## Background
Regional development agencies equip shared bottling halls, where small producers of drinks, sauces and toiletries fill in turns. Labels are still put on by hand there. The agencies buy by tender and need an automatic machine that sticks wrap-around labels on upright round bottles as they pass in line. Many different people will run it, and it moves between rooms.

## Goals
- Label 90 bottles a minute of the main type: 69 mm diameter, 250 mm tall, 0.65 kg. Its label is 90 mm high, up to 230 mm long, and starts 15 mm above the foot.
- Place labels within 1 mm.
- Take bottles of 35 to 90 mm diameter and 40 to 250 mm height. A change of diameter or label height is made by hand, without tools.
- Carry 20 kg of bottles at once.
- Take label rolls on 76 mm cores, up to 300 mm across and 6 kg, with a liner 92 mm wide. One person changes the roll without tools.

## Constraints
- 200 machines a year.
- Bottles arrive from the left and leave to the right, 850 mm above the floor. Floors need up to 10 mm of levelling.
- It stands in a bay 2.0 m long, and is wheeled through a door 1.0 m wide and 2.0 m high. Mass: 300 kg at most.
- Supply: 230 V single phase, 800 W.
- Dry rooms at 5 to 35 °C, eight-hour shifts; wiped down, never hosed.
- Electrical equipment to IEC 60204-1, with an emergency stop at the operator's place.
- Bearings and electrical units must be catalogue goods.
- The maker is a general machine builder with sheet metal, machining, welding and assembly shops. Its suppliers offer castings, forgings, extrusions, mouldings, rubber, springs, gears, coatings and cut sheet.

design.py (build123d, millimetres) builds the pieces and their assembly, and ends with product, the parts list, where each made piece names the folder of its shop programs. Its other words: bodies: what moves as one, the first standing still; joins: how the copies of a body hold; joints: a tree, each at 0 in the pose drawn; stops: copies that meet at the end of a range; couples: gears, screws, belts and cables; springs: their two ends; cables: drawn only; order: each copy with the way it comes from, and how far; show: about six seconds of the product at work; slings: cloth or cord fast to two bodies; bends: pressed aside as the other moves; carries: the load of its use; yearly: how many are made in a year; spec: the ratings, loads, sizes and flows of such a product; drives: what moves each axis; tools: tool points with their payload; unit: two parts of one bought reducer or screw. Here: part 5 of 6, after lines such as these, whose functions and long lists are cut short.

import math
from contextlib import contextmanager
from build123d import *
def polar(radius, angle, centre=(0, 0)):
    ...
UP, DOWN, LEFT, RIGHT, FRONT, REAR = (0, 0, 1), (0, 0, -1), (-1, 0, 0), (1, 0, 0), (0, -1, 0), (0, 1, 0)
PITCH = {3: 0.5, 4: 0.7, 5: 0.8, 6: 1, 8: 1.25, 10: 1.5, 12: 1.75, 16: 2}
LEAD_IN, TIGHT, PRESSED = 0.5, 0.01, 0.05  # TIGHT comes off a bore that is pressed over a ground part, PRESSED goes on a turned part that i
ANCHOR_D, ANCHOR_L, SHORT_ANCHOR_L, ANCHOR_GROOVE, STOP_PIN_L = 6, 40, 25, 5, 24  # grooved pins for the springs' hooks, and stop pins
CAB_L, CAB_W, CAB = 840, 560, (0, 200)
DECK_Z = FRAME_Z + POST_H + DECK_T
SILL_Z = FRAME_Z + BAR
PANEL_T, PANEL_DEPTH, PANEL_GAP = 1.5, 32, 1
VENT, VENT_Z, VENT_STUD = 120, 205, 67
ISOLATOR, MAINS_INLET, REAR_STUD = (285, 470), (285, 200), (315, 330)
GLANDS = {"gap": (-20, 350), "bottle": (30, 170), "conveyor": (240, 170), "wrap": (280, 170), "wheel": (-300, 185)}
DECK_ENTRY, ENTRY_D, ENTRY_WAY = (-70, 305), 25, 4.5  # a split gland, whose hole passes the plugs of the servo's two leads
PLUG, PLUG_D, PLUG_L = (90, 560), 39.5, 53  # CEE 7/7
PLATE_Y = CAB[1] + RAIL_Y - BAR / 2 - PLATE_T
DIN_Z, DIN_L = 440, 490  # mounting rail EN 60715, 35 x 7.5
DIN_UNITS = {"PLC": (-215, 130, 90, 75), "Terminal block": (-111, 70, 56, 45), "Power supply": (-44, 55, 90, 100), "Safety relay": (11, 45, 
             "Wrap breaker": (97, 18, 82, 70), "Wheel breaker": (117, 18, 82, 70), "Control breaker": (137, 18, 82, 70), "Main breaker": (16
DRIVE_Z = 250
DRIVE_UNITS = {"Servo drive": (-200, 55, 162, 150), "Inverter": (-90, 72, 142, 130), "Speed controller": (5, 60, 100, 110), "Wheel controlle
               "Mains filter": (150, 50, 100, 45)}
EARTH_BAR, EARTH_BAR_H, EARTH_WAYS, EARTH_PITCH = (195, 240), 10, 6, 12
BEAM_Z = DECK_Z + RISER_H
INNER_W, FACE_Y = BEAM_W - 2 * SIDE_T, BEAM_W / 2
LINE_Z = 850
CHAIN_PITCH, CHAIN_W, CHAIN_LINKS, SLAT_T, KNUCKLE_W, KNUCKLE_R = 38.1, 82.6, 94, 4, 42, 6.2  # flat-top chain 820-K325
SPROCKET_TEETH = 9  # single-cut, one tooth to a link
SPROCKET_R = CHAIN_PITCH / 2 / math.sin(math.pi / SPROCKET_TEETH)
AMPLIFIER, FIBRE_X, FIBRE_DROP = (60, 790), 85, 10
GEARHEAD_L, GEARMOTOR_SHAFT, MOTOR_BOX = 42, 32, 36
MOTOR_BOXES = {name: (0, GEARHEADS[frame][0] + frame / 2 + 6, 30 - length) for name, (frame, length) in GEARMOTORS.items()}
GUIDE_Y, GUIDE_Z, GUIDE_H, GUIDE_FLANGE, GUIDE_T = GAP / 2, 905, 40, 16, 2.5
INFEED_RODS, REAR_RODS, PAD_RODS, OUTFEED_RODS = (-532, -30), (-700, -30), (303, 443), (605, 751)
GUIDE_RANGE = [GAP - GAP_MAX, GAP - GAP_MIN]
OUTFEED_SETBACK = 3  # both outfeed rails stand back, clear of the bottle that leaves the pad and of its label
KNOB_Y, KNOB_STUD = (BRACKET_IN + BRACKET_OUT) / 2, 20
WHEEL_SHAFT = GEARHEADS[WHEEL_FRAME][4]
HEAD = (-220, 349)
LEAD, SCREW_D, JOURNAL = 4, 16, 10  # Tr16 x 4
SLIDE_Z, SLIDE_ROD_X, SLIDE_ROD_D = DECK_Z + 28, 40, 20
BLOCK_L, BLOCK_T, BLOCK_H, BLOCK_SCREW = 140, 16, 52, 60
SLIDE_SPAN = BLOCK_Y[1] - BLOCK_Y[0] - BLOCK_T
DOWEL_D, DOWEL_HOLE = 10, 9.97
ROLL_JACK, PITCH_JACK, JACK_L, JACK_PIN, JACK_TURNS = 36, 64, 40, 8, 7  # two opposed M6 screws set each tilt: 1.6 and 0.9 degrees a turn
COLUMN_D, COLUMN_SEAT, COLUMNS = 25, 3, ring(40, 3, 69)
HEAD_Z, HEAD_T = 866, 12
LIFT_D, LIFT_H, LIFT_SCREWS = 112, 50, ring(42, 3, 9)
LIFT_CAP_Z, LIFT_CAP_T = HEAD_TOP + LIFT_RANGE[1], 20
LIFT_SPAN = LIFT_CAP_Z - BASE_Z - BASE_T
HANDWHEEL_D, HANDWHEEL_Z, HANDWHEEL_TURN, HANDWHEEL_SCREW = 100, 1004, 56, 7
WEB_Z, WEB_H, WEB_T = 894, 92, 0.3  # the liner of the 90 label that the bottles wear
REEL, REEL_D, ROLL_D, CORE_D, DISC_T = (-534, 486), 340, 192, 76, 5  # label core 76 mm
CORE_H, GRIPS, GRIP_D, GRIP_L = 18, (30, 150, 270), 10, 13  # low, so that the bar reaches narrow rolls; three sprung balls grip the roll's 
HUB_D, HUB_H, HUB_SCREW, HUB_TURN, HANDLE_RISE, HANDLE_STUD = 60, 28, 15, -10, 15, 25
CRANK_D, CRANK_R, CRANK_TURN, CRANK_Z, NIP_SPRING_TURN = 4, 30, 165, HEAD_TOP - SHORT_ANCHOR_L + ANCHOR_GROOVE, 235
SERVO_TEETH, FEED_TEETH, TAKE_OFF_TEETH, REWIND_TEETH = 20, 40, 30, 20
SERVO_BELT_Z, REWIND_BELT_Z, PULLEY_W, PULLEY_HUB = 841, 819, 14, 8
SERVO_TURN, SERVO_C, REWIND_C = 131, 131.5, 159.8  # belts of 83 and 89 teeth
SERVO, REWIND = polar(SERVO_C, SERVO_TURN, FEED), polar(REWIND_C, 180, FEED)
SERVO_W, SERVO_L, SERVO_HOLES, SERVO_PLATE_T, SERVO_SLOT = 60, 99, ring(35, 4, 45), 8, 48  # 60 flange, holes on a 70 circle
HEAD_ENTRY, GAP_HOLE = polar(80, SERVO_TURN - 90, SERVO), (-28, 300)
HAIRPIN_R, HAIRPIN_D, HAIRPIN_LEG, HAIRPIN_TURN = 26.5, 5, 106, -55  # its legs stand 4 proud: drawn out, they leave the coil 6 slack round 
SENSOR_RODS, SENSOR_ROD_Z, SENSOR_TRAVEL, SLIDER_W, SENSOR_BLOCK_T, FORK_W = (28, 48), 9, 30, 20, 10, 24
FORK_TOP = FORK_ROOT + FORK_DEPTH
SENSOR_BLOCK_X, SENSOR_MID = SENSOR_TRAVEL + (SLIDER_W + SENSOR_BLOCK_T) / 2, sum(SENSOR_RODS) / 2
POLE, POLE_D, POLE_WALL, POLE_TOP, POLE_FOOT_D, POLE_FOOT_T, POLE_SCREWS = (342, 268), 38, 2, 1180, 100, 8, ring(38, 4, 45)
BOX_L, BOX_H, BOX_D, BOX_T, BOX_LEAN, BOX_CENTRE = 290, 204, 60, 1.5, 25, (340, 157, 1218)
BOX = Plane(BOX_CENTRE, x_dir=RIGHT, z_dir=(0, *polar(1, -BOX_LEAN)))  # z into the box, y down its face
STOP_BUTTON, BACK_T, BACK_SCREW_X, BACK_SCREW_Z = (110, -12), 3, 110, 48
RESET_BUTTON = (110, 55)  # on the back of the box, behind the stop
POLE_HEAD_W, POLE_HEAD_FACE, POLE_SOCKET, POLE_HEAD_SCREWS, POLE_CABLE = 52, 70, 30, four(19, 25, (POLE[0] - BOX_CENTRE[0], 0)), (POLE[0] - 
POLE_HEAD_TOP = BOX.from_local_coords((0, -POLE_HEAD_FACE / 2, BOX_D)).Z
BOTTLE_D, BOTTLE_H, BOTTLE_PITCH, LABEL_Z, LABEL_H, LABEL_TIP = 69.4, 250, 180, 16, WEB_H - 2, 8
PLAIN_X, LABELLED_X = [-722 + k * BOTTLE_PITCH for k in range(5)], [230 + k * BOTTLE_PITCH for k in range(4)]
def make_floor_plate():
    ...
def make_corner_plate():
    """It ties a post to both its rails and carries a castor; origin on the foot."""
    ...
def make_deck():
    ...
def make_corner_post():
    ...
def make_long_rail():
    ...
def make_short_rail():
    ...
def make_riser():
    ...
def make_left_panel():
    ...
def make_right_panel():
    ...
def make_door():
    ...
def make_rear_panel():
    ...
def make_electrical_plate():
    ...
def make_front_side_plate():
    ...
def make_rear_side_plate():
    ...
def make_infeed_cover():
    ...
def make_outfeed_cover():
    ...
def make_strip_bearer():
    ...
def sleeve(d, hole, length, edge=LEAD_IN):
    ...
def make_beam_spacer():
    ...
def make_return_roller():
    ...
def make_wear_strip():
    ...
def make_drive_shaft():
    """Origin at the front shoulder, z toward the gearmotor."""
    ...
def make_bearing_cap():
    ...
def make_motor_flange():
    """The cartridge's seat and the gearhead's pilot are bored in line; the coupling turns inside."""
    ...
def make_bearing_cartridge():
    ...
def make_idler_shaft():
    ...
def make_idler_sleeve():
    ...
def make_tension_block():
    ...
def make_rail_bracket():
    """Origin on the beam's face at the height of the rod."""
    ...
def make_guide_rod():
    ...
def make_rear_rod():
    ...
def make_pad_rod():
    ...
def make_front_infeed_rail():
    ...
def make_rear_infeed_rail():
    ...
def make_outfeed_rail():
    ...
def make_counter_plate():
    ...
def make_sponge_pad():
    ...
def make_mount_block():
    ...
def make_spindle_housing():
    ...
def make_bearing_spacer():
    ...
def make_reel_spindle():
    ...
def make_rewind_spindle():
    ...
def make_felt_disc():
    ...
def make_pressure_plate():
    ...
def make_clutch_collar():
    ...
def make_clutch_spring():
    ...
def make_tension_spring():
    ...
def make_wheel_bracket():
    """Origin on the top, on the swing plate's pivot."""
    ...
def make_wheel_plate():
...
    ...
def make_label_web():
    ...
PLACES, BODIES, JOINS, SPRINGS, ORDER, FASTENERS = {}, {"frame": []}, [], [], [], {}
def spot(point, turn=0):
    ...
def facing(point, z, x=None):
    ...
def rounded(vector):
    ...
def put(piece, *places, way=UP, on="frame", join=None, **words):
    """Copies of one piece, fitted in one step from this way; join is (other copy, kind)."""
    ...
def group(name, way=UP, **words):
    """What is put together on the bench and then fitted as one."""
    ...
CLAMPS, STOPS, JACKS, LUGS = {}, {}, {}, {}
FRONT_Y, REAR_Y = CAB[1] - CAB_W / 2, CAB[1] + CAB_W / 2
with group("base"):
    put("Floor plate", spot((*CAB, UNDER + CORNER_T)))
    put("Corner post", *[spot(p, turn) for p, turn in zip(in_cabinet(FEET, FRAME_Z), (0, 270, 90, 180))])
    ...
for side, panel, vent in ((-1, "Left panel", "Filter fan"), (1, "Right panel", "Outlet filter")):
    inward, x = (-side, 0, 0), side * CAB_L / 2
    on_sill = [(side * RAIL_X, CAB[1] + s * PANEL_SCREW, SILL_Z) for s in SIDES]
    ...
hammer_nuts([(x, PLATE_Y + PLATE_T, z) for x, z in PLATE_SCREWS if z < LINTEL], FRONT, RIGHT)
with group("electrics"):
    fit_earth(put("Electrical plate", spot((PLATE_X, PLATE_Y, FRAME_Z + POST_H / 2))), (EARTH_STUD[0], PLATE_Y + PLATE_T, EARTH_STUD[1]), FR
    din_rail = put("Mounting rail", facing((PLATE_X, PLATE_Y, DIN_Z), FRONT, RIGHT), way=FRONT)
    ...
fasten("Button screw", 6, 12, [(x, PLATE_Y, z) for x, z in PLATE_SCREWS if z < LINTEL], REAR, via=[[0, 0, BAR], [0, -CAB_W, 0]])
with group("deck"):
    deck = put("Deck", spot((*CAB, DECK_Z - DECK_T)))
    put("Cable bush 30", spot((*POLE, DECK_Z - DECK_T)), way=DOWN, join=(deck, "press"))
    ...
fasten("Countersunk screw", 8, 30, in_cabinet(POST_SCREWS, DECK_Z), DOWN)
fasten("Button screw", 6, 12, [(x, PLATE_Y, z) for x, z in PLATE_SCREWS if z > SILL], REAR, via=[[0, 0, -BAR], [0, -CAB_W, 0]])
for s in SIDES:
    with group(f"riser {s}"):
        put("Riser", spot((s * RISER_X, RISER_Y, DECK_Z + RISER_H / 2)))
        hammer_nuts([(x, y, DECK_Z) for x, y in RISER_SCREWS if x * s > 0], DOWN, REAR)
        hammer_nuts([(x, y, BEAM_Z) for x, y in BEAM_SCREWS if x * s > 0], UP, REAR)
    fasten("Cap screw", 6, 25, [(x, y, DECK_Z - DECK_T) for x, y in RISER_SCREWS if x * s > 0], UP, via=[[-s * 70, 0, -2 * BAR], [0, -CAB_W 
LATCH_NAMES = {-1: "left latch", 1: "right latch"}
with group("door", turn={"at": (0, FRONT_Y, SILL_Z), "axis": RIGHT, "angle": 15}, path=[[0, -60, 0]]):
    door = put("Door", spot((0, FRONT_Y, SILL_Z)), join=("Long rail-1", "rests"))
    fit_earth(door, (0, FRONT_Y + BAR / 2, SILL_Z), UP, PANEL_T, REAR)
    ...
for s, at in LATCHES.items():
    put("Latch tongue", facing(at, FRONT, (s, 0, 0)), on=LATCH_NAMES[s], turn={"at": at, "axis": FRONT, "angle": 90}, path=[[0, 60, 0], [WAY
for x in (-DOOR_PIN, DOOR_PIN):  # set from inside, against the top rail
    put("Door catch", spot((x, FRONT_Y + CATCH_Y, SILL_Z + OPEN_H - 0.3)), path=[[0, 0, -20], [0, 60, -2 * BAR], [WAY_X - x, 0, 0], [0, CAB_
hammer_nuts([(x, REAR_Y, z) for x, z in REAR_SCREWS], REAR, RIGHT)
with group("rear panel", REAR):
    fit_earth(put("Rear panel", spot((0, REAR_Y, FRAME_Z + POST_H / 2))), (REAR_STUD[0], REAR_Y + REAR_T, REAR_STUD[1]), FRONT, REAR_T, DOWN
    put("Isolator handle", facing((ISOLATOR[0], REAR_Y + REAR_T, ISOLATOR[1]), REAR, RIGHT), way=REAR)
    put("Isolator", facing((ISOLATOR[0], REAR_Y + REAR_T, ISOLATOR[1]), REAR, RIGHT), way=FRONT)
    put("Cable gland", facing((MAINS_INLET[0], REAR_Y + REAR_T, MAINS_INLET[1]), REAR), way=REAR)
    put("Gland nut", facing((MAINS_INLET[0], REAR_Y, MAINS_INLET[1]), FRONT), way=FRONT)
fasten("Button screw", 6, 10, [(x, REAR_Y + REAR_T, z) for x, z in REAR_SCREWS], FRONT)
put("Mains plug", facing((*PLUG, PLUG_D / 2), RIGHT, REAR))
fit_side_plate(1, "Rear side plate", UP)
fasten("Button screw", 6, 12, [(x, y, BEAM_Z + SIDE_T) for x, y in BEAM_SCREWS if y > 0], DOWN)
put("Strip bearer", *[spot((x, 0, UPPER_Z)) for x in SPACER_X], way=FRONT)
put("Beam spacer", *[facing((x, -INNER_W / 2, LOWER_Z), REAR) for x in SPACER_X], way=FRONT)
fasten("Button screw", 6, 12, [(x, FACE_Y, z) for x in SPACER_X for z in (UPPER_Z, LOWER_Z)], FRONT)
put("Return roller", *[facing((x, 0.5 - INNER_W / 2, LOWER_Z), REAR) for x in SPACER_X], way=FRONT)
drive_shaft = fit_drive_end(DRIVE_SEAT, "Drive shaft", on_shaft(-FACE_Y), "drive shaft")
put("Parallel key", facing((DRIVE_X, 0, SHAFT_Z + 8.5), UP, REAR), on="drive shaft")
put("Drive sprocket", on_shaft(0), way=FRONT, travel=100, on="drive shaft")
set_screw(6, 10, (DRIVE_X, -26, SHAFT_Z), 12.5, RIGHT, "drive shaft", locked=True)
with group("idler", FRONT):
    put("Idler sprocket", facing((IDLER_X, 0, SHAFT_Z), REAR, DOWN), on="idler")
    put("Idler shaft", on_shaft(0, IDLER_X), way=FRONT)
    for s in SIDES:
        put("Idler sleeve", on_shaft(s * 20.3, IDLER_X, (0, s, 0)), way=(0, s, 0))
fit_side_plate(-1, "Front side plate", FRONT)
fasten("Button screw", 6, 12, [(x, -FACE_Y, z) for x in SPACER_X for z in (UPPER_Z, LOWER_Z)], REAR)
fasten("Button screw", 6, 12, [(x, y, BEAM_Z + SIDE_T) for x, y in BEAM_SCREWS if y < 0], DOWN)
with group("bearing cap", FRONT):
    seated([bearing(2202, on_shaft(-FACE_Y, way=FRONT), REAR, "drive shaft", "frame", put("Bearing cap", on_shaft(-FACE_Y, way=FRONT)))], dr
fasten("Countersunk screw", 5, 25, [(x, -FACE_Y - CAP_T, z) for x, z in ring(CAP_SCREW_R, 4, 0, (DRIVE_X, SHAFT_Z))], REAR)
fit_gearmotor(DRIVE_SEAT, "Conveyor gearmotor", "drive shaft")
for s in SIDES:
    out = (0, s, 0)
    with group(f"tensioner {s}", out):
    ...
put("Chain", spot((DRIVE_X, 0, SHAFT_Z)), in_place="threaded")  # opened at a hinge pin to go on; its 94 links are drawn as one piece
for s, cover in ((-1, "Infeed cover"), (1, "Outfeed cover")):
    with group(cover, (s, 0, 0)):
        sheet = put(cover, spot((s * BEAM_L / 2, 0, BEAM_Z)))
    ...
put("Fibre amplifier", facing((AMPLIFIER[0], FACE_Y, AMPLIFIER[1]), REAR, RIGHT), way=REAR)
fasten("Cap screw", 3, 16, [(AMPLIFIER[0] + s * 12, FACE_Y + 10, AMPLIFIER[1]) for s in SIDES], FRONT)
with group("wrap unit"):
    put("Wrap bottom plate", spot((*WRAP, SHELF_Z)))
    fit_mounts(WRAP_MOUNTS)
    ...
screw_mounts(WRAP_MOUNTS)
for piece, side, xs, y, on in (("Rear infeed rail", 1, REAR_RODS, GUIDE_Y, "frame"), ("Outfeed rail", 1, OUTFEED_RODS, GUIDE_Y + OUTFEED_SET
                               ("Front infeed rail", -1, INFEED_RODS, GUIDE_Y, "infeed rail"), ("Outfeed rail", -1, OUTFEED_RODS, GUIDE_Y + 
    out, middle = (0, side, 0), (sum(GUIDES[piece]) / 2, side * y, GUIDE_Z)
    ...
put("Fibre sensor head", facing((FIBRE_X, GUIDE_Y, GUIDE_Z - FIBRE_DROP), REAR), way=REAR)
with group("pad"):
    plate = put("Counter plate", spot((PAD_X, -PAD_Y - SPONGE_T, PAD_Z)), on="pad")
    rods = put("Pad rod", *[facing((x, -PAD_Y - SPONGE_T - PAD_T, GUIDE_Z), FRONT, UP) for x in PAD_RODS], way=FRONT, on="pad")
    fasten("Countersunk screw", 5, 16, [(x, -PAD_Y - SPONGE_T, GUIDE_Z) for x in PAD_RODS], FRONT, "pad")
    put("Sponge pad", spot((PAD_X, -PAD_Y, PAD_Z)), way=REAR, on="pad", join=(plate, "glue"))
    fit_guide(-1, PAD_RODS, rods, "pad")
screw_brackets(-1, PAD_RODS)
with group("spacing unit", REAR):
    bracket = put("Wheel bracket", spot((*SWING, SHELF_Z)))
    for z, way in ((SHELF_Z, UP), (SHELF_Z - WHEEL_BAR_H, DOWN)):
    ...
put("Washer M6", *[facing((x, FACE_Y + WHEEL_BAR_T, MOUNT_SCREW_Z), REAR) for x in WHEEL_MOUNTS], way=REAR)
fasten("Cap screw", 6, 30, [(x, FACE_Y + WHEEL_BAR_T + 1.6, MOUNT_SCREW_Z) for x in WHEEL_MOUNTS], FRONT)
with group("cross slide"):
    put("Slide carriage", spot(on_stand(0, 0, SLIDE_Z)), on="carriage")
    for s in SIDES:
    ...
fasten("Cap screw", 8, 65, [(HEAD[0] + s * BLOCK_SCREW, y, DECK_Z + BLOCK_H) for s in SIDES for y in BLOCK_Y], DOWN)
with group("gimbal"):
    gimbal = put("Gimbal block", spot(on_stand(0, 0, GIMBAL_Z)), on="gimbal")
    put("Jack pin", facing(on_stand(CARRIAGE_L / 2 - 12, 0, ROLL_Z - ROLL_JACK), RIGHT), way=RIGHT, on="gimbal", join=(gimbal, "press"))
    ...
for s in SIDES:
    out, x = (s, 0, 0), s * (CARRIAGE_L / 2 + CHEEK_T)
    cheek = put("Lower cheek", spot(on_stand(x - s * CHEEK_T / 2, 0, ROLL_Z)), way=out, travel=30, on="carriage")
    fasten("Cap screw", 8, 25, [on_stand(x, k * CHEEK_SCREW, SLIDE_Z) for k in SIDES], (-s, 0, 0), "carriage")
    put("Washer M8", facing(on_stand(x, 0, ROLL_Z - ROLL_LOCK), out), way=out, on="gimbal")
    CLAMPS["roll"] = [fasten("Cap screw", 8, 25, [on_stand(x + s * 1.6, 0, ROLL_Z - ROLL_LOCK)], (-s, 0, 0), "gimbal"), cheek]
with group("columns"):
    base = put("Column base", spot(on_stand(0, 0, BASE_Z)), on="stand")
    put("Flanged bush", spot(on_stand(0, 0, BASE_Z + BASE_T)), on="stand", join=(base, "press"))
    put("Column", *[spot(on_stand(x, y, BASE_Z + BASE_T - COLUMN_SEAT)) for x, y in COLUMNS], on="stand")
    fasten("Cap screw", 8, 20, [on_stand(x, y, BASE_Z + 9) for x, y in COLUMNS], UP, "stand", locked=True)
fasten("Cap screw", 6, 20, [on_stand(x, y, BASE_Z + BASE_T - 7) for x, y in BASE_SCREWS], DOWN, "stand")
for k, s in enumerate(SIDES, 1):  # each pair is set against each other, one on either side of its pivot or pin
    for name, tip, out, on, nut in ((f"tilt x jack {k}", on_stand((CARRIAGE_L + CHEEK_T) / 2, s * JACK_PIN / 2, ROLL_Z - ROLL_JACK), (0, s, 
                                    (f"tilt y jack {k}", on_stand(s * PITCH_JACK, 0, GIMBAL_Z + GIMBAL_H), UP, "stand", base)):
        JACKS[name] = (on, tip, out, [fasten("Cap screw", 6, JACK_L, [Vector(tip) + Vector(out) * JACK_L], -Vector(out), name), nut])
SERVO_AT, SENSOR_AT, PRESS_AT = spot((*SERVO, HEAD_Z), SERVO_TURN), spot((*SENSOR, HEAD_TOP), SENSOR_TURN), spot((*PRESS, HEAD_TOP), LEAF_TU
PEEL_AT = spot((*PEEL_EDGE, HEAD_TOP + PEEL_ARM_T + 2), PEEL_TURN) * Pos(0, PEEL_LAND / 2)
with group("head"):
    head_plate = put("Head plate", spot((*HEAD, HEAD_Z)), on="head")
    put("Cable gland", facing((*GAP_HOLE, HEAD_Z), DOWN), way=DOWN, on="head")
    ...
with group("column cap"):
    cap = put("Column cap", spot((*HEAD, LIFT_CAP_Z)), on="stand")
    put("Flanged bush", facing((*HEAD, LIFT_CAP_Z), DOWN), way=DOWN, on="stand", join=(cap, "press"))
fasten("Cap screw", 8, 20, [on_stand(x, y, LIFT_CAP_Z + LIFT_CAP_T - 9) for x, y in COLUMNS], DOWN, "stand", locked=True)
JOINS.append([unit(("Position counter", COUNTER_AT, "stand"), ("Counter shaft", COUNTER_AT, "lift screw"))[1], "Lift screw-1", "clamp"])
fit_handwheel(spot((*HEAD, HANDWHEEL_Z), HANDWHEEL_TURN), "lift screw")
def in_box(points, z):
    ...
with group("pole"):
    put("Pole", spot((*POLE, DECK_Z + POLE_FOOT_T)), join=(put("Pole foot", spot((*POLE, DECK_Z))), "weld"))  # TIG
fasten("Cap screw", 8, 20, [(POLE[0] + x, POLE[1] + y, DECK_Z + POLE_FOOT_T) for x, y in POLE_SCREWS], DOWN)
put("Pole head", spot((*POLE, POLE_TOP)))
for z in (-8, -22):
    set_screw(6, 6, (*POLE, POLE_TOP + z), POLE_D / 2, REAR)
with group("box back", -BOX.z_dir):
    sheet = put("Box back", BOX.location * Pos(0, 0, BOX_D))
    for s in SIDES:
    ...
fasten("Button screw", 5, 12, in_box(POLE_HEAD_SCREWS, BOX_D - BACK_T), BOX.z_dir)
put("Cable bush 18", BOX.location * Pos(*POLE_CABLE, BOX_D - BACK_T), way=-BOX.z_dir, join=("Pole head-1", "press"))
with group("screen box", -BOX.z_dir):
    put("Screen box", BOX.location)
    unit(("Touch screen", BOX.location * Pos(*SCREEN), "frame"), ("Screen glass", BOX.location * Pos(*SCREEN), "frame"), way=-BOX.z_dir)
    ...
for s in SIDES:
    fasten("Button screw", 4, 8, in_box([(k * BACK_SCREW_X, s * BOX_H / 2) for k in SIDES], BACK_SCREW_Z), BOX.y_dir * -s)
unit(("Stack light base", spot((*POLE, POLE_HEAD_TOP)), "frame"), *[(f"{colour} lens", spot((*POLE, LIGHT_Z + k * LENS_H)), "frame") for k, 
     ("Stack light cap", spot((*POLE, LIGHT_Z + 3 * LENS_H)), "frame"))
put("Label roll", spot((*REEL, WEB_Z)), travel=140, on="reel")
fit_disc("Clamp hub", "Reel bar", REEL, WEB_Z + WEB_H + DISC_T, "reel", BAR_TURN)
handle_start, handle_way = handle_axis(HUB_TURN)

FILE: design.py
put("Clamp handle", facing(Vector(*REEL, WEB_Z + WEB_H + DISC_T) + handle_start + handle_way * 3 * math.tan(math.radians(HANDLE_RISE)), handle_way), way=handle_way, on="reel")
put("Liner roll", spot((*REWIND, WEB_Z), HAIRPIN_TURN), on="rewind", travel=140, join=("Rewind disc-1", "rests"))
web = put("Label web", spot((*HEAD, WEB_Z)), on="head", in_place="threaded")
put("Next label", PEEL_AT * Pos(0, 0, WEB_Z + 1 - PEEL_AT.position.Z), on="head", travel=100, join=(web, "glue"))
put("Bottle", *[spot((x, 0, LINE_Z)) for x in PLAIN_X], on="bottles")
for x in LABELLED_X:
    with group(f"bottle at {x}"):
        bottle = put("Bottle", spot((x, 0, LINE_Z)), on="bottles")
        put("Label", spot((x, 0, LINE_Z + LABEL_Z)), on="bottles", in_place="wound", join=(bottle, "glue"))


def copies(shape, piece):
    return [place * shape for place in PLACES[piece]]


# ---------------------------------------------------------------- Product

SS, SHAFT, AL, EXT, POM = "stainless steel 304", "stainless steel 303", "aluminium 6061-T6", "aluminium 6063-T6", "acetal (POM)"
SSF, ALF, BLACK, YELLOW = "stainless steel", "aluminium", "black plastic", "#d3e619 plastic"
FOOT, CASTOR = "levelling foot M16 x 76, base 98 with rubber pad, 800 kg", "swivel castor, top plate 76 x 62, 58 x 32 polyurethane, 100 kg"
LATCH, ISOLATOR_UNIT = "flush quarter-turn cabinet latch 32 x 112 with key, clamp and tongue", "main isolator switch 230 V 16 A, 2-pole"
SPROCKET = f"for flat-top chain of {CHAIN_PITCH} mm pitch, {SPROCKET_TEETH} teeth, single-cut, pitch diameter {2 * SPROCKET_R:.1f}"
CONVEYOR_MOTOR = "three-phase induction gear motor 230 V 60 W, gearbox 25:1, 58 rpm, 7.2 N m, shaft 15 with flat"
WRAP_MOTOR = "speed-controlled induction gear motor 230 V 60 W with tachometer and thermal protector, gearbox 7.5:1, 180 rpm, 2.5 N m, shaft 15 with flat"
WHEEL_MOTOR = "speed-controlled induction gear motor 230 V 25 W with tachometer and thermal protector, gearbox 25:1, 56 rpm, 3 N m, shaft 10 with flat"
COUPLING, SELF_ALIGNING = "jaw coupling 30 x 35, bores 15 with set screws, polyurethane spider, 12.5 N m", "self-aligning ball bearing 2202-2RS, 15 x 35 x 14"
SERVO_MOTOR = "AC servo motor 230 V 400 W with encoder, 1.27 N m, 3000 rpm, 60 flange"
SLIDE_SET, LIFT_SET = "trapezoidal lead screw Tr16 x 4, 223 long, with bronze nut", "trapezoidal lead screw Tr16 x 4, 285 long, with bronze nut"
COUNTER_UNIT, TOUCH_SCREEN = "mechanical position counter, hollow shaft 10 with clamp ring", "touch screen 9.4 inch, 24 V 8 W"
STOP_UNIT, STACK_LIGHT = "emergency stop button 22 mm, twist release, 2 NC", "LED stack light 56 mm, 24 V 3 W, three colours"
RESET_UNIT = "flush push button 22 mm, blue, spring return, 1 NO"
ROD_END = "female rod end M12, right-hand, bore 12, 19 kN"
CLINCH_GRADE = {"material": "hardened stainless steel A286", "finish": SSF}  # the grade that clinches in stainless sheet
TURN = 360 / LEAD  # degrees of a handwheel for each millimetre


def made(name, material, finish, **words):
    return {name: {"folder": name.lower().replace(" ", "_"), "material": material, "finish": finish, **words}}


def bought(name, sold_as, material, finish, grams, **words):
    return {name: {"bought": sold_as, "material": material, "finish": finish, "grams": grams, **words}}


def thread(male, size, start, end, pitch=0):
    return {"male": male, "d": size, "pitch": pitch or PITCH[size], "from": [0, 0, start], "to": [0, 0, end]}


def tapped_hole(size, start, end):
    return {"male": False, "d": size, "pitch": PITCH[size], "from": start, "to": end}


def pulley_thread(hole):
    return tapped_hole(5, (14, 0, (PULLEY_W + PULLEY_HUB) / 2), (hole / 2, 0, (PULLEY_W + PULLEY_HUB) / 2))


def joint(kind, name, on, moves, at, axis, **words):
    return {"name": name, "type": kind, "on": on, "moves": moves, "at": rounded(at), "axis": rounded(axis), **words}


def upright(name, on, centre, axis=DOWN, **words):
    """A roller or spindle; it turns clockwise from above when the machine runs forward."""
    return joint("hinge", name, on, name, (*centre, WEB_Z), axis, **words)


def unjacked(axis):
    """What lets the head tilt all the way: it is drawn back, and both jack screws are backed off."""
    return {**DRAWN_BACK, **{name: 360 * JACK_TURNS for name in JACKS if name.startswith(axis)}}


GUIDE_SLIDES = {"infeed rail": (INFEED_RODS[0], GUIDE_RANGE), "pad": (PAD_RODS[0], GUIDE_RANGE), "outfeed rail": (OUTFEED_RODS[0], [v + OUTFEED_SETBACK for v in GUIDE_RANGE])}
SLIDE_THREAD, LIFT_THREAD = ["Slide screw-1", "Slide nut-1"], ["Lift screw-1", "Lift nut-1"]  # self-locking
LATCH_LOCKS = {name: [f"Door latch-{k}", f"Latch tongue-{k}"] for k, name in enumerate(LATCH_NAMES.values(), 1)}
DRAWN_BACK = {"slide handwheel": 60 * TURN}  # over the conveyor the lift goes down 38, which puts a label 7 above the chain; the rest of its stroke needs the head drawn back


def cable(d, finish, *corners):
    """A cable along straight runs with bends of four diameters; a corner is a point of the frame, or (body, point)."""
    bodies = [c[0] if isinstance(c, tuple) and len(c) == 2 else "frame" for c in corners]
    points = [Vector(c[1] if isinstance(c, tuple) and len(c) == 2 else c) for c in corners]
    runs = [b - a for a, b in zip(points, points[1:])]
    through = [(bodies[0], points[0], runs[0])]
    for k, (u, v) in enumerate(zip(runs, runs[1:]), 1):
        room = [run.length * (0.9 if end else 0.48) for run, end in ((u, k == 1), (v, k == len(runs) - 1))]
        reach = min(4 * d * math.tan(math.radians(u.get_angle(v)) / 2), *room)
        through += [(bodies[k], points[k] - u.normalized() * reach, u), (bodies[k], points[k] + v.normalized() * reach, v)]
    through.append((bodies[-1], points[-1], runs[-1]))
    return {"d": d, "finish": finish, "through": [[body, rounded(p), rounded(way.normalized())] for body, p, way in through]}


def terminal(name, k, side=-1):
    """Terminal k of a unit on the electrical plate, counted from the left; side 1 is the upper row."""
    if name in DIN_UNITS:
        x, width, height, depth = DIN_UNITS[name]
        return (x + (k - (width // 9 - 1) / 2) * 9, PLATE_Y - depth + 20, DIN_Z + side * (height / 2 - 7))
    x, width, height, depth = DRIVE_UNITS[name]
    return (x - width / 2 + 11 + 10 * k, PLATE_Y - depth - 4, DRIVE_Z + 16 - height / 2)


def earth_way(k):
    return Vector(EARTH_BAR[0], PLATE_Y - EARTH_BAR_H, EARTH_BAR[1] + (k - (EARTH_WAYS - 1) / 2) * EARTH_PITCH)


def earth_wire(k, sheet, y, *corners):
    """From way k of the earth bar, out to the plane at y, to a sheet's lug; corners are measured from the lug."""
    return cable(3, EARTH, *reach(tuple(earth_way(k)), y)[::-1], *[LUGS[sheet] + Vector(c) for c in corners], LUGS[sheet])


def reach(end, y):
    """From the wiring plane at y into a terminal."""
    return [(end[0], y, end[2]), end]


def wire(d, finish, start, end, y):
    return cable(d, finish, *reach(start, y)[::-1], *reach(end, y))


def down(gland, end, y, z):
    """From above a deck gland down to the level z, and on to a terminal."""
    return [(*gland, z), (end[0], y, z), *reach(end, y)]


def head_loop(hole, gland, x, drop=70):
    """From a gland in the head plate in a service loop to a deck gland."""
    return [("head", (*hole, HEAD_Z - drop)), ("head", (x, hole[1], HEAD_Z - drop)), (x, gland[1], DECK_Z + 150 - drop), (*gland, DECK_Z + 150 - drop)]


def servo_lead(plug, side, x, drop, end, y, z):
    """From the plug at this height through one way of each split gland to the drive."""
    hole, gland = polar(side * ENTRY_WAY, SERVO_TURN - 90, HEAD_ENTRY), polar(side * ENTRY_WAY, 90, DECK_ENTRY)
    return [("head", (SERVO_AT * Pos(0, -SERVO_W / 2 - 12, plug)).position), ("head", (*hole, HEAD_Z + plug)), *head_loop(hole, gland, x, drop), *down(gland, end, y, z)]


def box_lead(x, z, lower=0):
    """From the depth z in the screen box down the pole."""
    start, y = BOX.from_local_coords((POLE_CABLE[0] + x, POLE_CABLE[1] + lower, z)), POLE[1] - 3 - lower
    return [start, start + BOX.z_dir * ((y - start.Y) / BOX.z_dir.Y)], (POLE[0] + x, y)


def motor_lead(name, side, gland, on="frame"):
    """From one side of a gearmotor's terminal box to above its gland."""
    box = PLACES[name][0] * Pos(MOTOR_BOXES[name])
    start, out = [(box * Pos(side * (MOTOR_BOX / 2 + run), 0)).position for run in (0, 35)]
    return [(on, start), (on, out), (*gland, start.Z)]


POWER, SIGNAL, LOW, EARTH = "black rubber", "grey plastic", "blue plastic", "#9acd32 plastic"
ISOLATOR_Y, GAP_LEAD = REAR_Y - 55, (SENSOR_AT * Pos(0, -7, FORK_TOP)).position
(SCREEN_LEAD, SCREEN_DROP), (STOP_LEAD, STOP_DROP), (RESET_LEAD, RESET_DROP) = box_lead(-3.5, 34), box_lead(3.5, 42), box_lead(1.5, 42, 4.5)
AMPLIFIER_Y, FAN_LEAD = FACE_Y + 5, (PANEL_T + 48 - CAB_L / 2, CAB[1] + 53, SILL_Z + VENT_Z + 53)
MAIN_EARTH = LUGS["Electrical plate-1"]

# Supply rails
#   230 V AC, 10 A: plug, cord 3 x 1.5, isolator, main breaker, mains filter. It feeds the contactor, and through the 2 A breaker the power supply.
#   230 V AC switched, 5 A: contactor to servo drive (2.8 A, 8.4 A peak) and inverter (1.2 A), which guard their own motors,
#     through a 1 A breaker to the wrap motor's speed controller (0.7 A), and through a 0.5 A breaker to the wheel's (0.3 A).
#   24 V DC, 4.2 A: power supply to terminal block, and on to PLC, safety relay, screen, stack light, sensors and fan (1.6 A in all).
# Loads and inputs
#   Label servo: servo drive U V W, 4 x 0.75 shielded; its encoder: servo drive feedback plug, 6 x 0.25 shielded; step and direction from PLC outputs 0 and 1.
#   Conveyor motor: inverter U V W, 4 x 0.75; run from PLC output 2, speed from its analogue output 0, 0 to 10 V.
#   Wrap motor and wheel motor, each with its tachometer and thermal protector: speed controller and wheel controller, 7 x 0.75;
#     run from PLC outputs 3 and 4, speed from its analogue outputs 1 and 2, 0 to 10 V.
#     The wrap belt runs at twice the chain's speed. The wheel runs slower than the chain, and so sets the bottles' pitch.
#   Gap sensor: PLC input 0, 3 x 0.25. Bottle sensor: fibre to its amplifier, then PLC input 1, 3 x 0.25.
#   Stop button: two channels to the safety relay, 4 x 0.5; the relay drops the contactor's coil, which cuts all four drives.
#     The relay is set to monitored manual reset: it pulls in only when the reset button (2 x 0.5) is let go and the contactor's mirror contact shows it open.
#     Its signal contact goes to PLC input 2: the PLC drops every run output, shows the stop, and waits for Start on the screen.
#   Screen: 24 V and serial line to the PLC. Stack light: PLC outputs 5 to 7. Fan: terminal block, 2 x 0.5.
#   Earth: the cord's earth goes to the stud on the electrical plate, and by the earth bar to deck, door and all three panels; each motor has an earth core in its cable.
CABLES = [
    cable(8, POWER, (PLUG[0] + PLUG_L - 12, PLUG[1], PLUG_D / 2), (MAINS_INLET[0], PLUG[1], PLUG_D / 2), (MAINS_INLET[0], PLUG[1], MAINS_INLET[1]), (MAINS_INLET[0], ISOLATOR_Y - 45, MAINS_INLET[1]),
          *reach((ISOLATOR[0], ISOLATOR_Y, ISOLATOR[1] - 12), ISOLATOR_Y - 45)),
    wire(5, POWER, (ISOLATOR[0], ISOLATOR_Y, ISOLATOR[1] + 12), terminal("Main breaker", 2, 1), 340),
    wire(5, POWER, terminal("Main breaker", 2), terminal("Mains filter", 3), 340),
    wire(5, POWER, terminal("Mains filter", 0), terminal("Contactor", 3, 1), 300),
    wire(4, POWER, terminal("Mains filter", 1), terminal("Control breaker", 1), 330),
    wire(4, POWER, terminal("Control breaker", 0, 1), terminal("Power supply", 4, 1), 285),
    wire(5, POWER, terminal("Contactor", 0), terminal("Servo drive", 3), 255),
    wire(5, POWER, terminal("Contactor", 2), terminal("Inverter", 5), 270),
    wire(5, POWER, terminal("Contactor", 4), terminal("Wrap breaker", 0, 1), 340),
    wire(5, POWER, terminal("Contactor", 3), terminal("Wheel breaker", 0, 1), 320),
    wire(4, POWER, terminal("Wrap breaker", 0), terminal("Speed controller", 4), 285),
    wire(4, POWER, terminal("Wheel breaker", 0), terminal("Wheel controller", 4), 292),
    wire(4, LOW, terminal("Power supply", 1), terminal("Terminal block", 5), 315),
    wire(4, LOW, terminal("Terminal block", 0, 1), terminal("PLC", 13, 1), 345),
    wire(4, LOW, terminal("Terminal block", 6, 1), terminal("Safety relay", 0, 1), 300),
    wire(3, LOW, terminal("Safety relay", 1), terminal("Contactor", 1), 310),
    wire(3, LOW, terminal("Contactor", 0, 1), terminal("Safety relay", 4, 1), 315),
    wire(3, LOW, terminal("Safety relay", 0), terminal("PLC", 13), 305),
    wire(4, SIGNAL, terminal("PLC", 2), terminal("Servo drive", 0), 260),
    wire(4, SIGNAL, terminal("PLC", 9), terminal("Inverter", 0), 275),
    wire(4, SIGNAL, terminal("PLC", 12), terminal("Speed controller", 0), 240),
    wire(4, SIGNAL, terminal("PLC", 11), terminal("Wheel controller", 0), 232),
    cable(3, LOW, FAN_LEAD, (terminal("Terminal block", 1)[0], *FAN_LEAD[1:]), *reach(terminal("Terminal block", 1), FAN_LEAD[1] + 40)),
    cable(3, EARTH, *reach((ISOLATOR[0] - 12, ISOLATOR_Y, ISOLATOR[1]), 400)[::-1], (ISOLATOR[0] - 12, 400, MAIN_EARTH.Z), MAIN_EARTH + Vector(RIGHT) * 25, MAIN_EARTH),
    earth_wire(0, "Door-1", 120, (0, 200, 0), (0, 40, 0)),
    earth_wire(1, "Left panel-1", 150, (400, -50, 0), (40, 0, 0)),
    earth_wire(2, "Right panel-1", 170, (-60, 0, 0)),
    earth_wire(3, "Rear panel-1", 400, (0, -77.5, -50), (0, 0, -50)),
    earth_wire(4, "Deck-1", 240, (0, -142, 0)),
    earth_wire(5, "Electrical plate-1", 412, (20, -21.5, -60), (20, 0, 0)),
    cable(7, "orange plastic", *servo_lead(55, -1, 60, 90, terminal("Servo drive", 2), 225, 530)),
    cable(6, SIGNAL, *servo_lead(80, 1, 40, 70, terminal("Servo drive", 1), 210, 550)),
    cable(4, SIGNAL, ("sensor", GAP_LEAD), ("sensor", GAP_LEAD + Vector(UP) * 45), ("head", (*GAP_HOLE, GAP_LEAD.Z + 45)), *head_loop(GAP_HOLE, GLANDS["gap"], 90),
          *down(GLANDS["gap"], terminal("PLC", 10, 1), 345, 565)),
    cable(2.2, POWER, (FIBRE_X, GUIDE_Y + GUIDE_T + 10, GUIDE_Z - FIBRE_DROP), (FIBRE_X, AMPLIFIER_Y + 3, GUIDE_Z - FIBRE_DROP), (FIBRE_X, AMPLIFIER_Y + 3, LINE_Z), (FIBRE_X + 28, AMPLIFIER_Y, LINE_Z - 25),
          (FIBRE_X + 28, AMPLIFIER_Y, AMPLIFIER[1]), (AMPLIFIER[0] + 35, AMPLIFIER_Y, AMPLIFIER[1])),
    cable(4, SIGNAL, (AMPLIFIER[0] - 35, AMPLIFIER_Y, AMPLIFIER[1]), (AMPLIFIER[0] - 58, AMPLIFIER_Y, AMPLIFIER[1]), (AMPLIFIER[0] - 58, AMPLIFIER_Y, BEAM_Z + 10), (*GLANDS["bottle"], BEAM_Z - 20),
          *down(GLANDS["bottle"], terminal("PLC", 8, 1), 330, 545)),
    cable(7, POWER, *motor_lead("Wrap gearmotor", -1, GLANDS["wrap"]), *down(GLANDS["wrap"], terminal("Speed controller", 2), 200, 500)),
    cable(7, POWER, *motor_lead("Conveyor gearmotor", 1, GLANDS["conveyor"]), *down(GLANDS["conveyor"], terminal("Inverter", 3), 185, 520)),
    cable(7, POWER, *motor_lead("Wheel gearmotor", 1, GLANDS["wheel"], "wheel arm"), *down(GLANDS["wheel"], terminal("Wheel controller", 2), 170, 480)),
    cable(6, SIGNAL, *SCREEN_LEAD, *down(SCREEN_DROP, terminal("PLC", 2, 1), 270, 540)),
    cable(4, SIGNAL, BOX.from_local_coords((STOP_BUTTON[0] - 15, POLE_CABLE[1], 42)), *STOP_LEAD, *down(STOP_DROP, terminal("Safety relay", 1, 1), 290, 525)),
    cable(4, SIGNAL, *in_box([(RESET_BUTTON[0] - 15, RESET_BUTTON[1]), (POLE_CABLE[0] + 1.5, RESET_BUTTON[1])], 42), *RESET_LEAD, *down(RESET_DROP, terminal("Safety relay", 2, 1), 280, 510)),
    cable(5, SIGNAL, (*POLE, POLE_HEAD_TOP + 28), (*POLE, POLE_TOP + 35), (POLE[0], POLE[1] + 6, POLE_TOP + 5), *down((POLE[0], POLE[1] + 6), terminal("PLC", 5, 1), 310, 555)),
]


if __name__ == "__main__":
    assembly = Compound(children=[
        *copies(make_floor_plate(), "Floor plate"),  # Floor plate
        *copies(make_corner_plate(), "Corner plate"),  # Corner plate
        *copies(make_deck(), "Deck"),  # Deck
        *copies(make_corner_post(), "Corner post"),  # Corner post
        *copies(make_long_rail(), "Long rail"),  # Long rail
        *copies(make_short_rail(), "Short rail"),  # Short rail
        *copies(make_riser(), "Riser"),  # Riser
        *copies(make_left_panel(), "Left panel"),  # Left panel
        *copies(make_right_panel(), "Right panel"),  # Right panel
        *copies(make_door(), "Door"),  # Door
        *copies(make_rear_panel(), "Rear panel"),  # Rear panel
        *copies(make_electrical_plate(), "Electrical plate"),  # Electrical plate
        *copies(make_front_side_plate(), "Front side plate"),  # Front side plate
        *copies(make_rear_side_plate(), "Rear side plate"),  # Rear side plate
        *copies(make_infeed_cover(), "Infeed cover"),  # Infeed cover
        *copies(make_outfeed_cover(), "Outfeed cover"),  # Outfeed cover
        *copies(make_strip_bearer(), "Strip bearer"),  # Strip bearer
        *copies(make_beam_spacer(), "Beam spacer"),  # Beam spacer
        *copies(make_return_roller(), "Return roller"),  # Return roller
        *copies(make_wear_strip(), "Wear strip"),  # Wear strip
        *copies(make_drive_shaft(), "Drive shaft"),  # Drive shaft
        *copies(make_bearing_cap(), "Bearing cap"),  # Bearing cap
        *copies(make_motor_flange(), "Motor flange"),  # Motor flange
        *copies(make_bearing_cartridge(), "Bearing cartridge"),  # Bearing cartridge
        *copies(make_idler_shaft(), "Idler shaft"),  # Idler shaft
        *copies(make_idler_sleeve(), "Idler sleeve"),  # Idler sleeve
        *copies(make_tension_block(), "Tension block"),  # Tension block
        *copies(make_rail_bracket(), "Rail bracket"),  # Rail bracket
        *copies(make_guide_rod(), "Guide rod"),  # Guide rod
        *copies(make_rear_rod(), "Rear rod"),  # Rear rod
        *copies(make_pad_rod(), "Pad rod"),  # Pad rod
        *copies(make_front_infeed_rail(), "Front infeed rail"),  # Front infeed rail
        *copies(make_rear_infeed_rail(), "Rear infeed rail"),  # Rear infeed rail
        *copies(make_outfeed_rail(), "Outfeed rail"),  # Outfeed rail
        *copies(make_counter_plate(), "Counter plate"),  # Counter plate
        *copies(make_sponge_pad(), "Sponge pad"),  # Sponge pad
        *copies(make_mount_block(), "Mount block"),  # Mount block
        *copies(make_spindle_housing(), "Spindle housing"),  # Spindle housing
        *copies(make_bearing_spacer(), "Bearing spacer"),  # Bearing spacer
        *copies(make_reel_spindle(), "Reel spindle"),  # Reel spindle
        *copies(make_rewind_spindle(), "Rewind spindle"),  # Rewind spindle
        *copies(make_felt_disc(), "Felt disc"),  # Felt disc
        *copies(make_pressure_plate(), "Pressure plate"),  # Pressure plate
        *copies(make_clutch_collar(), "Clutch collar"),  # Clutch collar
        *copies(make_clutch_spring(), "Clutch spring"),  # Clutch spring
        *copies(make_tension_spring(), "Tension spring"),  # Tension spring
        *copies(make_wheel_bracket(), "Wheel bracket"),  # Wheel bracket
        *copies(make_wheel_plate(), "Wheel plate"),  # Wheel plate
        *copies(make_spacing_wheel(), "Spacing wheel"),  # Spacing wheel
        *copies(make_wheel_tyre(), "Wheel tyre"),  # Wheel tyre
        *copies(make_wrap_bottom_plate(), "Wrap bottom plate"),  # Wrap bottom plate
        *copies(make_wrap_top_plate(), "Wrap top plate"),  # Wrap top plate
        *copies(make_wrap_post(), "Wrap post"),  # Wrap post
        *copies(make_backing_plate(), "Backing plate"),  # Backing plate
        *copies(make_wrap_shaft(), "Wrap shaft"),  # Wrap shaft
        *copies(make_wrap_drive_pulley(), "Wrap drive pulley"),  # Wrap drive pulley
        *copies(make_wrap_idler_pulley(), "Wrap idler pulley"),  # Wrap idler pulley
        *copies(make_wrap_idler_axle(), "Wrap idler axle"),  # Wrap idler axle
        *copies(make_slide_block(), "Slide block"),  # Slide block
        *copies(make_slide_carriage(), "Slide carriage"),  # Slide carriage

        *copies(make_lower_cheek(), "Lower cheek"),  # Lower cheek
        *copies(make_upper_cheek(), "Upper cheek"),  # Upper cheek
        *copies(make_gimbal_block(), "Gimbal block"),  # Gimbal block
        *copies(make_column_base(), "Column base"),  # Column base
        *copies(make_column(), "Column"),  # Column
        *copies(make_lift_carriage(), "Lift carriage"),  # Lift carriage
        *copies(make_column_cap(), "Column cap"),  # Column cap
        *copies(make_head_plate(), "Head plate"),  # Head plate
        *copies(make_belt_guard(), "Belt guard"),  # Belt guard
        *copies(make_reel_arm(), "Reel arm"),  # Reel arm
        *copies(make_dancer_arm(), "Dancer arm"),  # Dancer arm
        *copies(make_dancer_spring(), "Dancer spring"),  # Dancer spring
        *copies(make_roller_axle(), "Roller axle"),  # Roller axle
        *copies(make_roller_cap(), "Roller cap"),  # Roller cap
        *copies(make_guide_roller(), "Guide roller"),  # Guide roller
        *copies(make_dancer_roller(), "Dancer roller"),  # Dancer roller
        *copies(make_web_collar(), "Web collar"),  # Web collar
        *copies(make_dancer_collar(), "Dancer collar"),  # Dancer collar
        *copies(make_pin_collar(), "Pin collar"),  # Pin collar
        *copies(make_turn_post(), "Turn post"),  # Turn post
        *copies(make_bridge_post(), "Bridge post"),  # Bridge post
        *copies(make_reel_disc(), "Reel disc"),  # Reel disc
        *copies(make_rewind_disc(), "Rewind disc"),  # Rewind disc
        *copies(make_reel_bar(), "Reel bar"),  # Reel bar
        *copies(make_disc_plate(), "Disc plate"),  # Disc plate
        *copies(make_brake_drum(), "Brake drum"),  # Brake drum
        *copies(make_reel_core(), "Reel core"),  # Reel core
        *copies(make_rewind_mandrel(), "Rewind mandrel"),  # Rewind mandrel
        *copies(make_hairpin(), "Hairpin"),  # Hairpin
        *copies(make_clamp_hub(), "Clamp hub"),  # Clamp hub
        *copies(make_servo_plate(), "Servo plate"),  # Servo plate
        *copies(make_feed_roller(), "Feed roller"),  # Feed roller
        *copies(make_feed_shaft(), "Feed shaft"),  # Feed shaft
        *copies(make_feed_roller_cover(), "Feed roller cover"),  # Feed roller cover
        *copies(make_nip_roller(), "Nip roller"),  # Nip roller
        *copies(make_nip_shaft(), "Nip shaft"),  # Nip shaft
        *copies(make_press_shaft(), "Press shaft"),  # Press shaft
        *copies(make_press_leaf(), "Press leaf"),  # Press leaf
        *copies(make_knurled_lock_nut(), "Knurled lock nut"),  # Knurled lock nut
        *copies(make_setting_knob(), "Setting knob"),  # Setting knob
        *copies(make_feed_bridge(), "Feed bridge"),  # Feed bridge
        *copies(make_press_bridge(), "Press bridge"),  # Press bridge
        *copies(make_peel_arm(), "Peel arm"),  # Peel arm
        *copies(make_peel_post(), "Peel post"),  # Peel post
        *copies(make_peel_plate(), "Peel plate"),  # Peel plate
        *copies(make_sensor_block(), "Sensor block"),  # Sensor block
        *copies(make_sensor_slider(), "Sensor slider"),  # Sensor slider
        *copies(make_pole(), "Pole"),  # Pole
        *copies(make_pole_foot(), "Pole foot"),  # Pole foot
        *copies(make_pole_head(), "Pole head"),  # Pole head
        *copies(make_screen_box(), "Screen box"),  # Screen box
        *copies(make_box_back(), "Box back"),  # Box back
        *copies(make_nut(4), "Nut M4"),  # Nut M4
        *copies(make_nut(5), "Nut M5"),  # Nut M5
        *copies(make_pin(5, 12), "Earth stud"),  # Earth stud
        *copies(make_nut(16), "Nut M16"),  # Nut M16
        *copies(make_nut(12, 6), "Thin nut M12"),  # Thin nut M12
        *copies(make_lock_nut(), "Lock nut M12"),  # Lock nut M12
        *copies(sleeve(16, 8.4, 1.6, 0), "Washer M8"),  # Washer M8
        *copies(sleeve(12, 6.4, 1.6, 0), "Washer M6"),  # Washer M6
        *copies(make_pin(4, 10), "Clinch stud"),  # Clinch stud
        *copies(make_clinch_nut(4), "Clinch nut M4"),  # Clinch nut M4
        *copies(make_clinch_nut(5), "Clinch nut M5"),  # Clinch nut M5
        *copies(make_clinch_nut(6), "Clinch nut M6"),  # Clinch nut M6
        *copies(make_pin(DOWEL_D, 24), "Pivot dowel"),  # Pivot dowel
        *copies(make_pin(JACK_PIN, 24), "Jack pin"),  # Jack pin
        *copies(make_pin(ANCHOR_D, STOP_PIN_L), "Stop pin"),  # Stop pin
        *copies(make_pin(12, 80, -80), "Tension rod"),  # Tension rod
        *copies(make_gland(), "Cable gland"),  # Cable gland
        *copies(make_split_gland(), "Split gland"),  # Split gland
        *copies(make_bearing_ring(6800, False), "Bearing 6800 inner ring"),  # Bearing 6800 inner ring
        *copies(make_bearing_ring(6800, True), "Bearing 6800 outer ring"),  # Bearing 6800 outer ring
        *copies(make_bearing_ring(6001, False), "Bearing 6001 inner ring"),  # Bearing 6001 inner ring
        *copies(make_bearing_ring(6001, True), "Bearing 6001 outer ring"),  # Bearing 6001 outer ring
        *copies(make_bearing_ring(6002, False), "Bearing 6002 inner ring"),  # Bearing 6002 inner ring
        *copies(make_bearing_ring(6002, True), "Bearing 6002 outer ring"),  # Bearing 6002 outer ring
        *copies(make_bearing_ring(2202, False), "Bearing 2202 inner ring"),  # Bearing 2202 inner ring
        *copies(make_bearing_ring(2202, True), "Bearing 2202 outer ring"),  # Bearing 2202 outer ring
        *copies(make_bearing_ring(6803, False), "Bearing 6803 inner ring"),  # Bearing 6803 inner ring
        *copies(make_bearing_ring(6803, True), "Bearing 6803 outer ring"),  # Bearing 6803 outer ring
        *copies(make_slot_nut_hammer_nut(), "Hammer nut"),  # Hammer nut
        *copies(make_earth_lug(), "Earth lug"),  # Earth lug
        *copies(make_nut(16, 5), "Gland nut"),  # Gland nut
        *copies(make_foot_base(), "Foot base"),  # Foot base
        *copies(make_pin(16, 76, 44), "Foot stud"),  # Foot stud
        *copies(make_castor_fork(), "Castor fork"),  # Castor fork
        *copies(make_castor_wheel(), "Castor wheel"),  # Castor wheel
        *copies(make_door_latch(), "Door latch"),  # Door latch
        *copies(make_latch_clamp(), "Latch clamp"),  # Latch clamp
        *copies(make_latch_tongue(), "Latch tongue"),  # Latch tongue
        *copies(make_door_catch(), "Door catch"),  # Door catch
        *copies(make_door_seal(), "Door seal"),  # Door seal
        *copies(make_vent(True), "Filter fan"),  # Filter fan
        *copies(make_vent(False), "Outlet filter"),  # Outlet filter
        *copies(make_hole_plug(30), "Hole plug 30"),  # Hole plug 30
        *copies(make_hole_plug(16), "Hole plug 16"),  # Hole plug 16
        *copies(make_cable_bush(30), "Cable bush 30"),  # Cable bush 30
        *copies(make_cable_bush(18), "Cable bush 18"),  # Cable bush 18
        *copies(make_earth_bar(), "Earth bar"),  # Earth bar
        *copies(make_mains_plug(), "Mains plug"),  # Mains plug
        *copies(make_guard_post(), "Guard post"),  # Guard post
        *copies(make_din_rail(), "Mounting rail"),  # Mounting rail
        *copies(make_din_unit("PLC"), "PLC"),  # PLC
        *copies(make_din_unit("Terminal block"), "Terminal block"),  # Terminal block
        *copies(make_din_unit("Power supply"), "Power supply"),  # Power supply
        *copies(make_din_unit("Safety relay"), "Safety relay"),  # Safety relay
        *copies(make_din_unit("Contactor"), "Contactor"),  # Contactor
        *copies(make_din_unit("Wrap breaker"), "Wrap breaker"),  # Wrap breaker
        *copies(make_din_unit("Wheel breaker"), "Wheel breaker"),  # Wheel breaker
        *copies(make_din_unit("Control breaker"), "Control breaker"),  # Control breaker
        *copies(make_din_unit("Main breaker"), "Main breaker"),  # Main breaker
        *copies(make_drive_unit("Servo drive"), "Servo drive"),  # Servo drive
        *copies(make_drive_unit("Inverter"), "Inverter"),  # Inverter
        *copies(make_drive_unit("Speed controller"), "Speed controller"),  # Speed controller
        *copies(make_drive_unit("Wheel controller"), "Wheel controller"),  # Wheel controller
        *copies(make_drive_unit("Mains filter"), "Mains filter"),  # Mains filter
        *copies(make_isolator_handle(), "Isolator handle"),  # Isolator handle
        *copies(make_isolator(), "Isolator"),  # Isolator
        *copies(make_chain(), "Chain"),  # Chain
        *copies(make_drive_sprocket(), "Drive sprocket"),  # Drive sprocket
        *copies(make_idler_sprocket(), "Idler sprocket"),  # Idler sprocket
        *copies(make_key(), "Parallel key"),  # Parallel key
        *copies(make_rod_end_female_body(), "Rod end"),  # Rod end
        *copies(make_rod_end_female_ball(), "Rod end ball"),  # Rod end ball
        *copies(make_gearmotor("Conveyor gearmotor"), "Conveyor gearmotor"),  # Conveyor gearmotor
        *copies(make_motor_shaft(15, GEARMOTOR_SHAFT), "Conveyor gearmotor shaft"),  # Conveyor gearmotor shaft
        *copies(make_gearmotor("Wrap gearmotor"), "Wrap gearmotor"),  # Wrap gearmotor
        *copies(make_motor_shaft(15, GEARMOTOR_SHAFT), "Wrap gearmotor shaft"),  # Wrap gearmotor shaft
        *copies(make_gearmotor("Wheel gearmotor"), "Wheel gearmotor"),  # Wheel gearmotor
        *copies(make_motor_shaft(WHEEL_SHAFT, GEARMOTOR_SHAFT), "Wheel gearmotor shaft"),  # Wheel gearmotor shaft
        *copies(make_coupling_hub(), "Coupling hub"),  # Coupling hub
        *copies(make_coupling_spider(), "Coupling spider"),  # Coupling spider
        *copies(make_wrap_belt(), "Wrap belt"),  # Wrap belt
        *copies(sleeve(16, 12.1, 2, 0), "Shim ring 12"),  # Shim ring 12
        *copies(sleeve(20, 17.1, 1.5, 0), "Shim ring 17"),  # Shim ring 17
        *copies(make_star_knob(30, 6, KNOB_STUD), "Star knob"),  # Star knob
        *copies(make_star_knob(20, 5, 12), "Sensor knob"),  # Sensor knob
        *copies(make_clamp_handle(), "Clamp handle"),  # Clamp handle
        *copies(make_fibre_head(), "Fibre sensor head"),  # Fibre sensor head
        *copies(make_fibre_amplifier(), "Fibre amplifier"),  # Fibre amplifier
        *copies(make_gap_sensor(), "Gap sensor"),  # Gap sensor
        *copies(make_pin(6, 2 * SENSOR_BLOCK_X + SENSOR_BLOCK_T), "Sensor rod"),  # Sensor rod
        *copies(make_pin(SLIDE_ROD_D, SLIDE_SPAN + 2 * BLOCK_T), "Slide rod"),  # Slide rod
        *copies(sleeve(SLIDE_ROD_D + 3, SLIDE_ROD_D + 0.06, 25, 0.3), "Slide bush"),  # Slide bush
        *copies(sleeve(COLUMN_D + 3, COLUMN_D + 0.06, LIFT_H, 0.3), "Column bush"),  # Column bush
        *copies(make_flanged_bush(), "Flanged bush"),  # Flanged bush
        *copies(make_lead_screw(SLIDE_SPAN, BLOCK_T + 28), "Slide screw"),  # Slide screw
        *copies(make_lead_nut(), "Slide nut"),  # Slide nut
        *copies(make_lead_screw(LIFT_SPAN, HANDWHEEL_Z - LIFT_CAP_Z + 26), "Lift screw"),  # Lift screw
        *copies(make_lead_nut(), "Lift nut"),  # Lift nut
        *copies(make_handwheel(), "Handwheel"),  # Handwheel
        *copies(make_counter(), "Position counter"),  # Position counter
        *copies(make_counter_shaft(), "Counter shaft"),  # Counter shaft
        *copies(make_servo_motor(), "Servo motor"),  # Servo motor
        *copies(make_motor_shaft(14, 30), "Servo shaft"),  # Servo shaft
        *copies(make_timing_pulley(SERVO_TEETH, 14), "Servo pulley"),  # Servo pulley
        *copies(make_timing_pulley(FEED_TEETH, 15), "Feed pulley"),  # Feed pulley
        *copies(make_timing_pulley(TAKE_OFF_TEETH, 15), "Take-off pulley"),  # Take-off pulley
        *copies(make_timing_pulley(REWIND_TEETH, 12.06, False), "Rewind pulley"),  # Rewind pulley
        *copies(make_timing_belt(FEED_TEETH, SERVO_TEETH, SERVO_C), "Servo belt"),  # Servo belt
        *copies(make_timing_belt(TAKE_OFF_TEETH, REWIND_TEETH, REWIND_C), "Rewind belt"),  # Rewind belt
        *copies(make_shoulder_screw("Shoulder screw"), "Shoulder screw"),  # Shoulder screw
        *copies(make_shoulder_screw("Swing screw"), "Swing screw"),  # Swing screw
        *copies(make_shoulder_screw("Strip screw"), "Strip screw"),  # Strip screw
        *copies(make_spring_anchor(ANCHOR_D, ANCHOR_L), "Spring anchor"),  # Spring anchor
        *copies(make_spring_anchor(ANCHOR_D, SHORT_ANCHOR_L), "Short anchor"),  # Short anchor
        *copies(make_spring_anchor(CRANK_D, ANCHOR_L), "Crank pin"),  # Crank pin
        *copies(make_brake_cord(), "Brake cord"),  # Brake cord
        *copies(make_ball_plunger(GRIP_D + PRESSED, GRIP_L, 8, 0.5), "Core grip"),  # Core grip
        *copies(make_touch_screen(), "Touch screen"),  # Touch screen
        *copies(make_screen_glass(), "Screen glass"),  # Screen glass
        *copies(make_stop_collar(), "Stop button collar"),  # Stop button collar
        *copies(make_stop_mushroom(), "Stop button mushroom"),  # Stop button mushroom
        *copies(make_button_contacts(BOX_T), "Stop button contacts"),  # Stop button contacts
        *copies(make_reset_collar(), "Reset button collar"),  # Reset button collar
        *copies(make_pin(22.3, 6, 5), "Reset button cap"),  # Reset button cap
        *copies(make_button_contacts(BACK_T), "Reset button contacts"),  # Reset button contacts
        *copies(make_light_base(), "Stack light base"),  # Stack light base
        *copies(make_light_lens(), "Red lens"),  # Red lens
        *copies(make_light_lens(), "Green lens"),  # Green lens
        *copies(make_light_lens(), "White lens"),  # White lens
        *copies(make_light_cap(), "Stack light cap"),  # Stack light cap
        *copies(sleeve(ROLL_D, CORE_D, WEB_H, 0), "Label roll"),  # Label roll
        *copies(make_liner_roll(), "Liner roll"),  # Liner roll
        *copies(make_label_web(), "Label web"),  # Label web
        *copies(make_bottle(), "Bottle"),  # Bottle
        *copies(sleeve(BOTTLE_D + 0.5, BOTTLE_D + 0.06, LABEL_H, 0), "Label"),  # Label
        *copies(make_next_label(), "Next label"),  # Next label
        *copies(make_screw("Button screw", 3, 8), "Button screw M3x8"),  # Button screw M3x8
        *copies(make_screw("Button screw", 4, 6), "Button screw M4x6"),  # Button screw M4x6
        *copies(make_screw("Button screw", 4, 8), "Button screw M4x8"),  # Button screw M4x8
        *copies(make_screw("Button screw", 4, 10), "Button screw M4x10"),  # Button screw M4x10
        *copies(make_screw("Button screw", 4, 14), "Button screw M4x14"),  # Button screw M4x14
        *copies(make_screw("Button screw", 4, 16), "Button screw M4x16"),  # Button screw M4x16
        *copies(make_screw("Button screw", 4, 30), "Button screw M4x30"),  # Button screw M4x30
        *copies(make_screw("Button screw", 5, 10), "Button screw M5x10"),  # Button screw M5x10
        *copies(make_screw("Button screw", 5, 12), "Button screw M5x12"),  # Button screw M5x12
        *copies(make_screw("Button screw", 5, 12), "Button screw M5x12 with thread lock"),  # Button screw M5x12 with thread lock
        *copies(make_screw("Button screw", 5, 25), "Button screw M5x25"),  # Button screw M5x25
        *copies(make_screw("Button screw", 5, 40), "Button screw M5x40 with thread lock"),  # Button screw M5x40 with thread lock
        *copies(make_screw("Button screw", 6, 10), "Button screw M6x10"),  # Button screw M6x10
        *copies(make_screw("Button screw", 6, 12), "Button screw M6x12"),  # Button screw M6x12
        *copies(make_screw("Button screw", 6, 20), "Button screw M6x20"),  # Button screw M6x20
        *copies(make_screw("Button screw", 8, 25), "Button screw M8x25"),  # Button screw M8x25
        *copies(make_screw("Cap screw", 3, 16), "Cap screw M3x16"),  # Cap screw M3x16
        *copies(make_screw("Cap screw", 3, 30), "Cap screw M3x30"),  # Cap screw M3x30
        *copies(make_screw("Cap screw", 4, 6), "Cap screw M4x6"),  # Cap screw M4x6
        *copies(make_screw("Cap screw", 4, 16), "Cap screw M4x16"),  # Cap screw M4x16
        *copies(make_screw("Cap screw", 5, 14), "Cap screw M5x14"),  # Cap screw M5x14
        *copies(make_screw("Cap screw", 5, 16), "Cap screw M5x16"),  # Cap screw M5x16
        *copies(make_screw("Cap screw", 5, 25), "Cap screw M5x25"),  # Cap screw M5x25
        *copies(make_screw("Cap screw", 5, 50), "Cap screw M5x50"),  # Cap screw M5x50
        *copies(make_screw("Cap screw", 6, 20), "Cap screw M6x20"),  # Cap screw M6x20
        *copies(make_screw("Cap screw", 6, 25), "Cap screw M6x25"),  # Cap screw M6x25
        *copies(make_screw("Cap screw", 6, 30), "Cap screw M6x30"),  # Cap screw M6x30
        *copies(make_screw("Cap screw", 6, 35), "Cap screw M6x35"),  # Cap screw M6x35
        *copies(make_screw("Cap screw", 6, 40), "Cap screw M6x40"),  # Cap screw M6x40
        *copies(make_screw("Cap screw", 6, 45), "Cap screw M6x45"),  # Cap screw M6x45
        *copies(make_screw("Cap screw", 6, 55), "Cap screw M6x55"),  # Cap screw M6x55
        *copies(make_screw("Cap screw", 8, 20), "Cap screw M8x20"),  # Cap screw M8x20
        *copies(make_screw("Cap screw", 8, 20), "Cap screw M8x20 with thread lock"),  # Cap screw M8x20 with thread lock
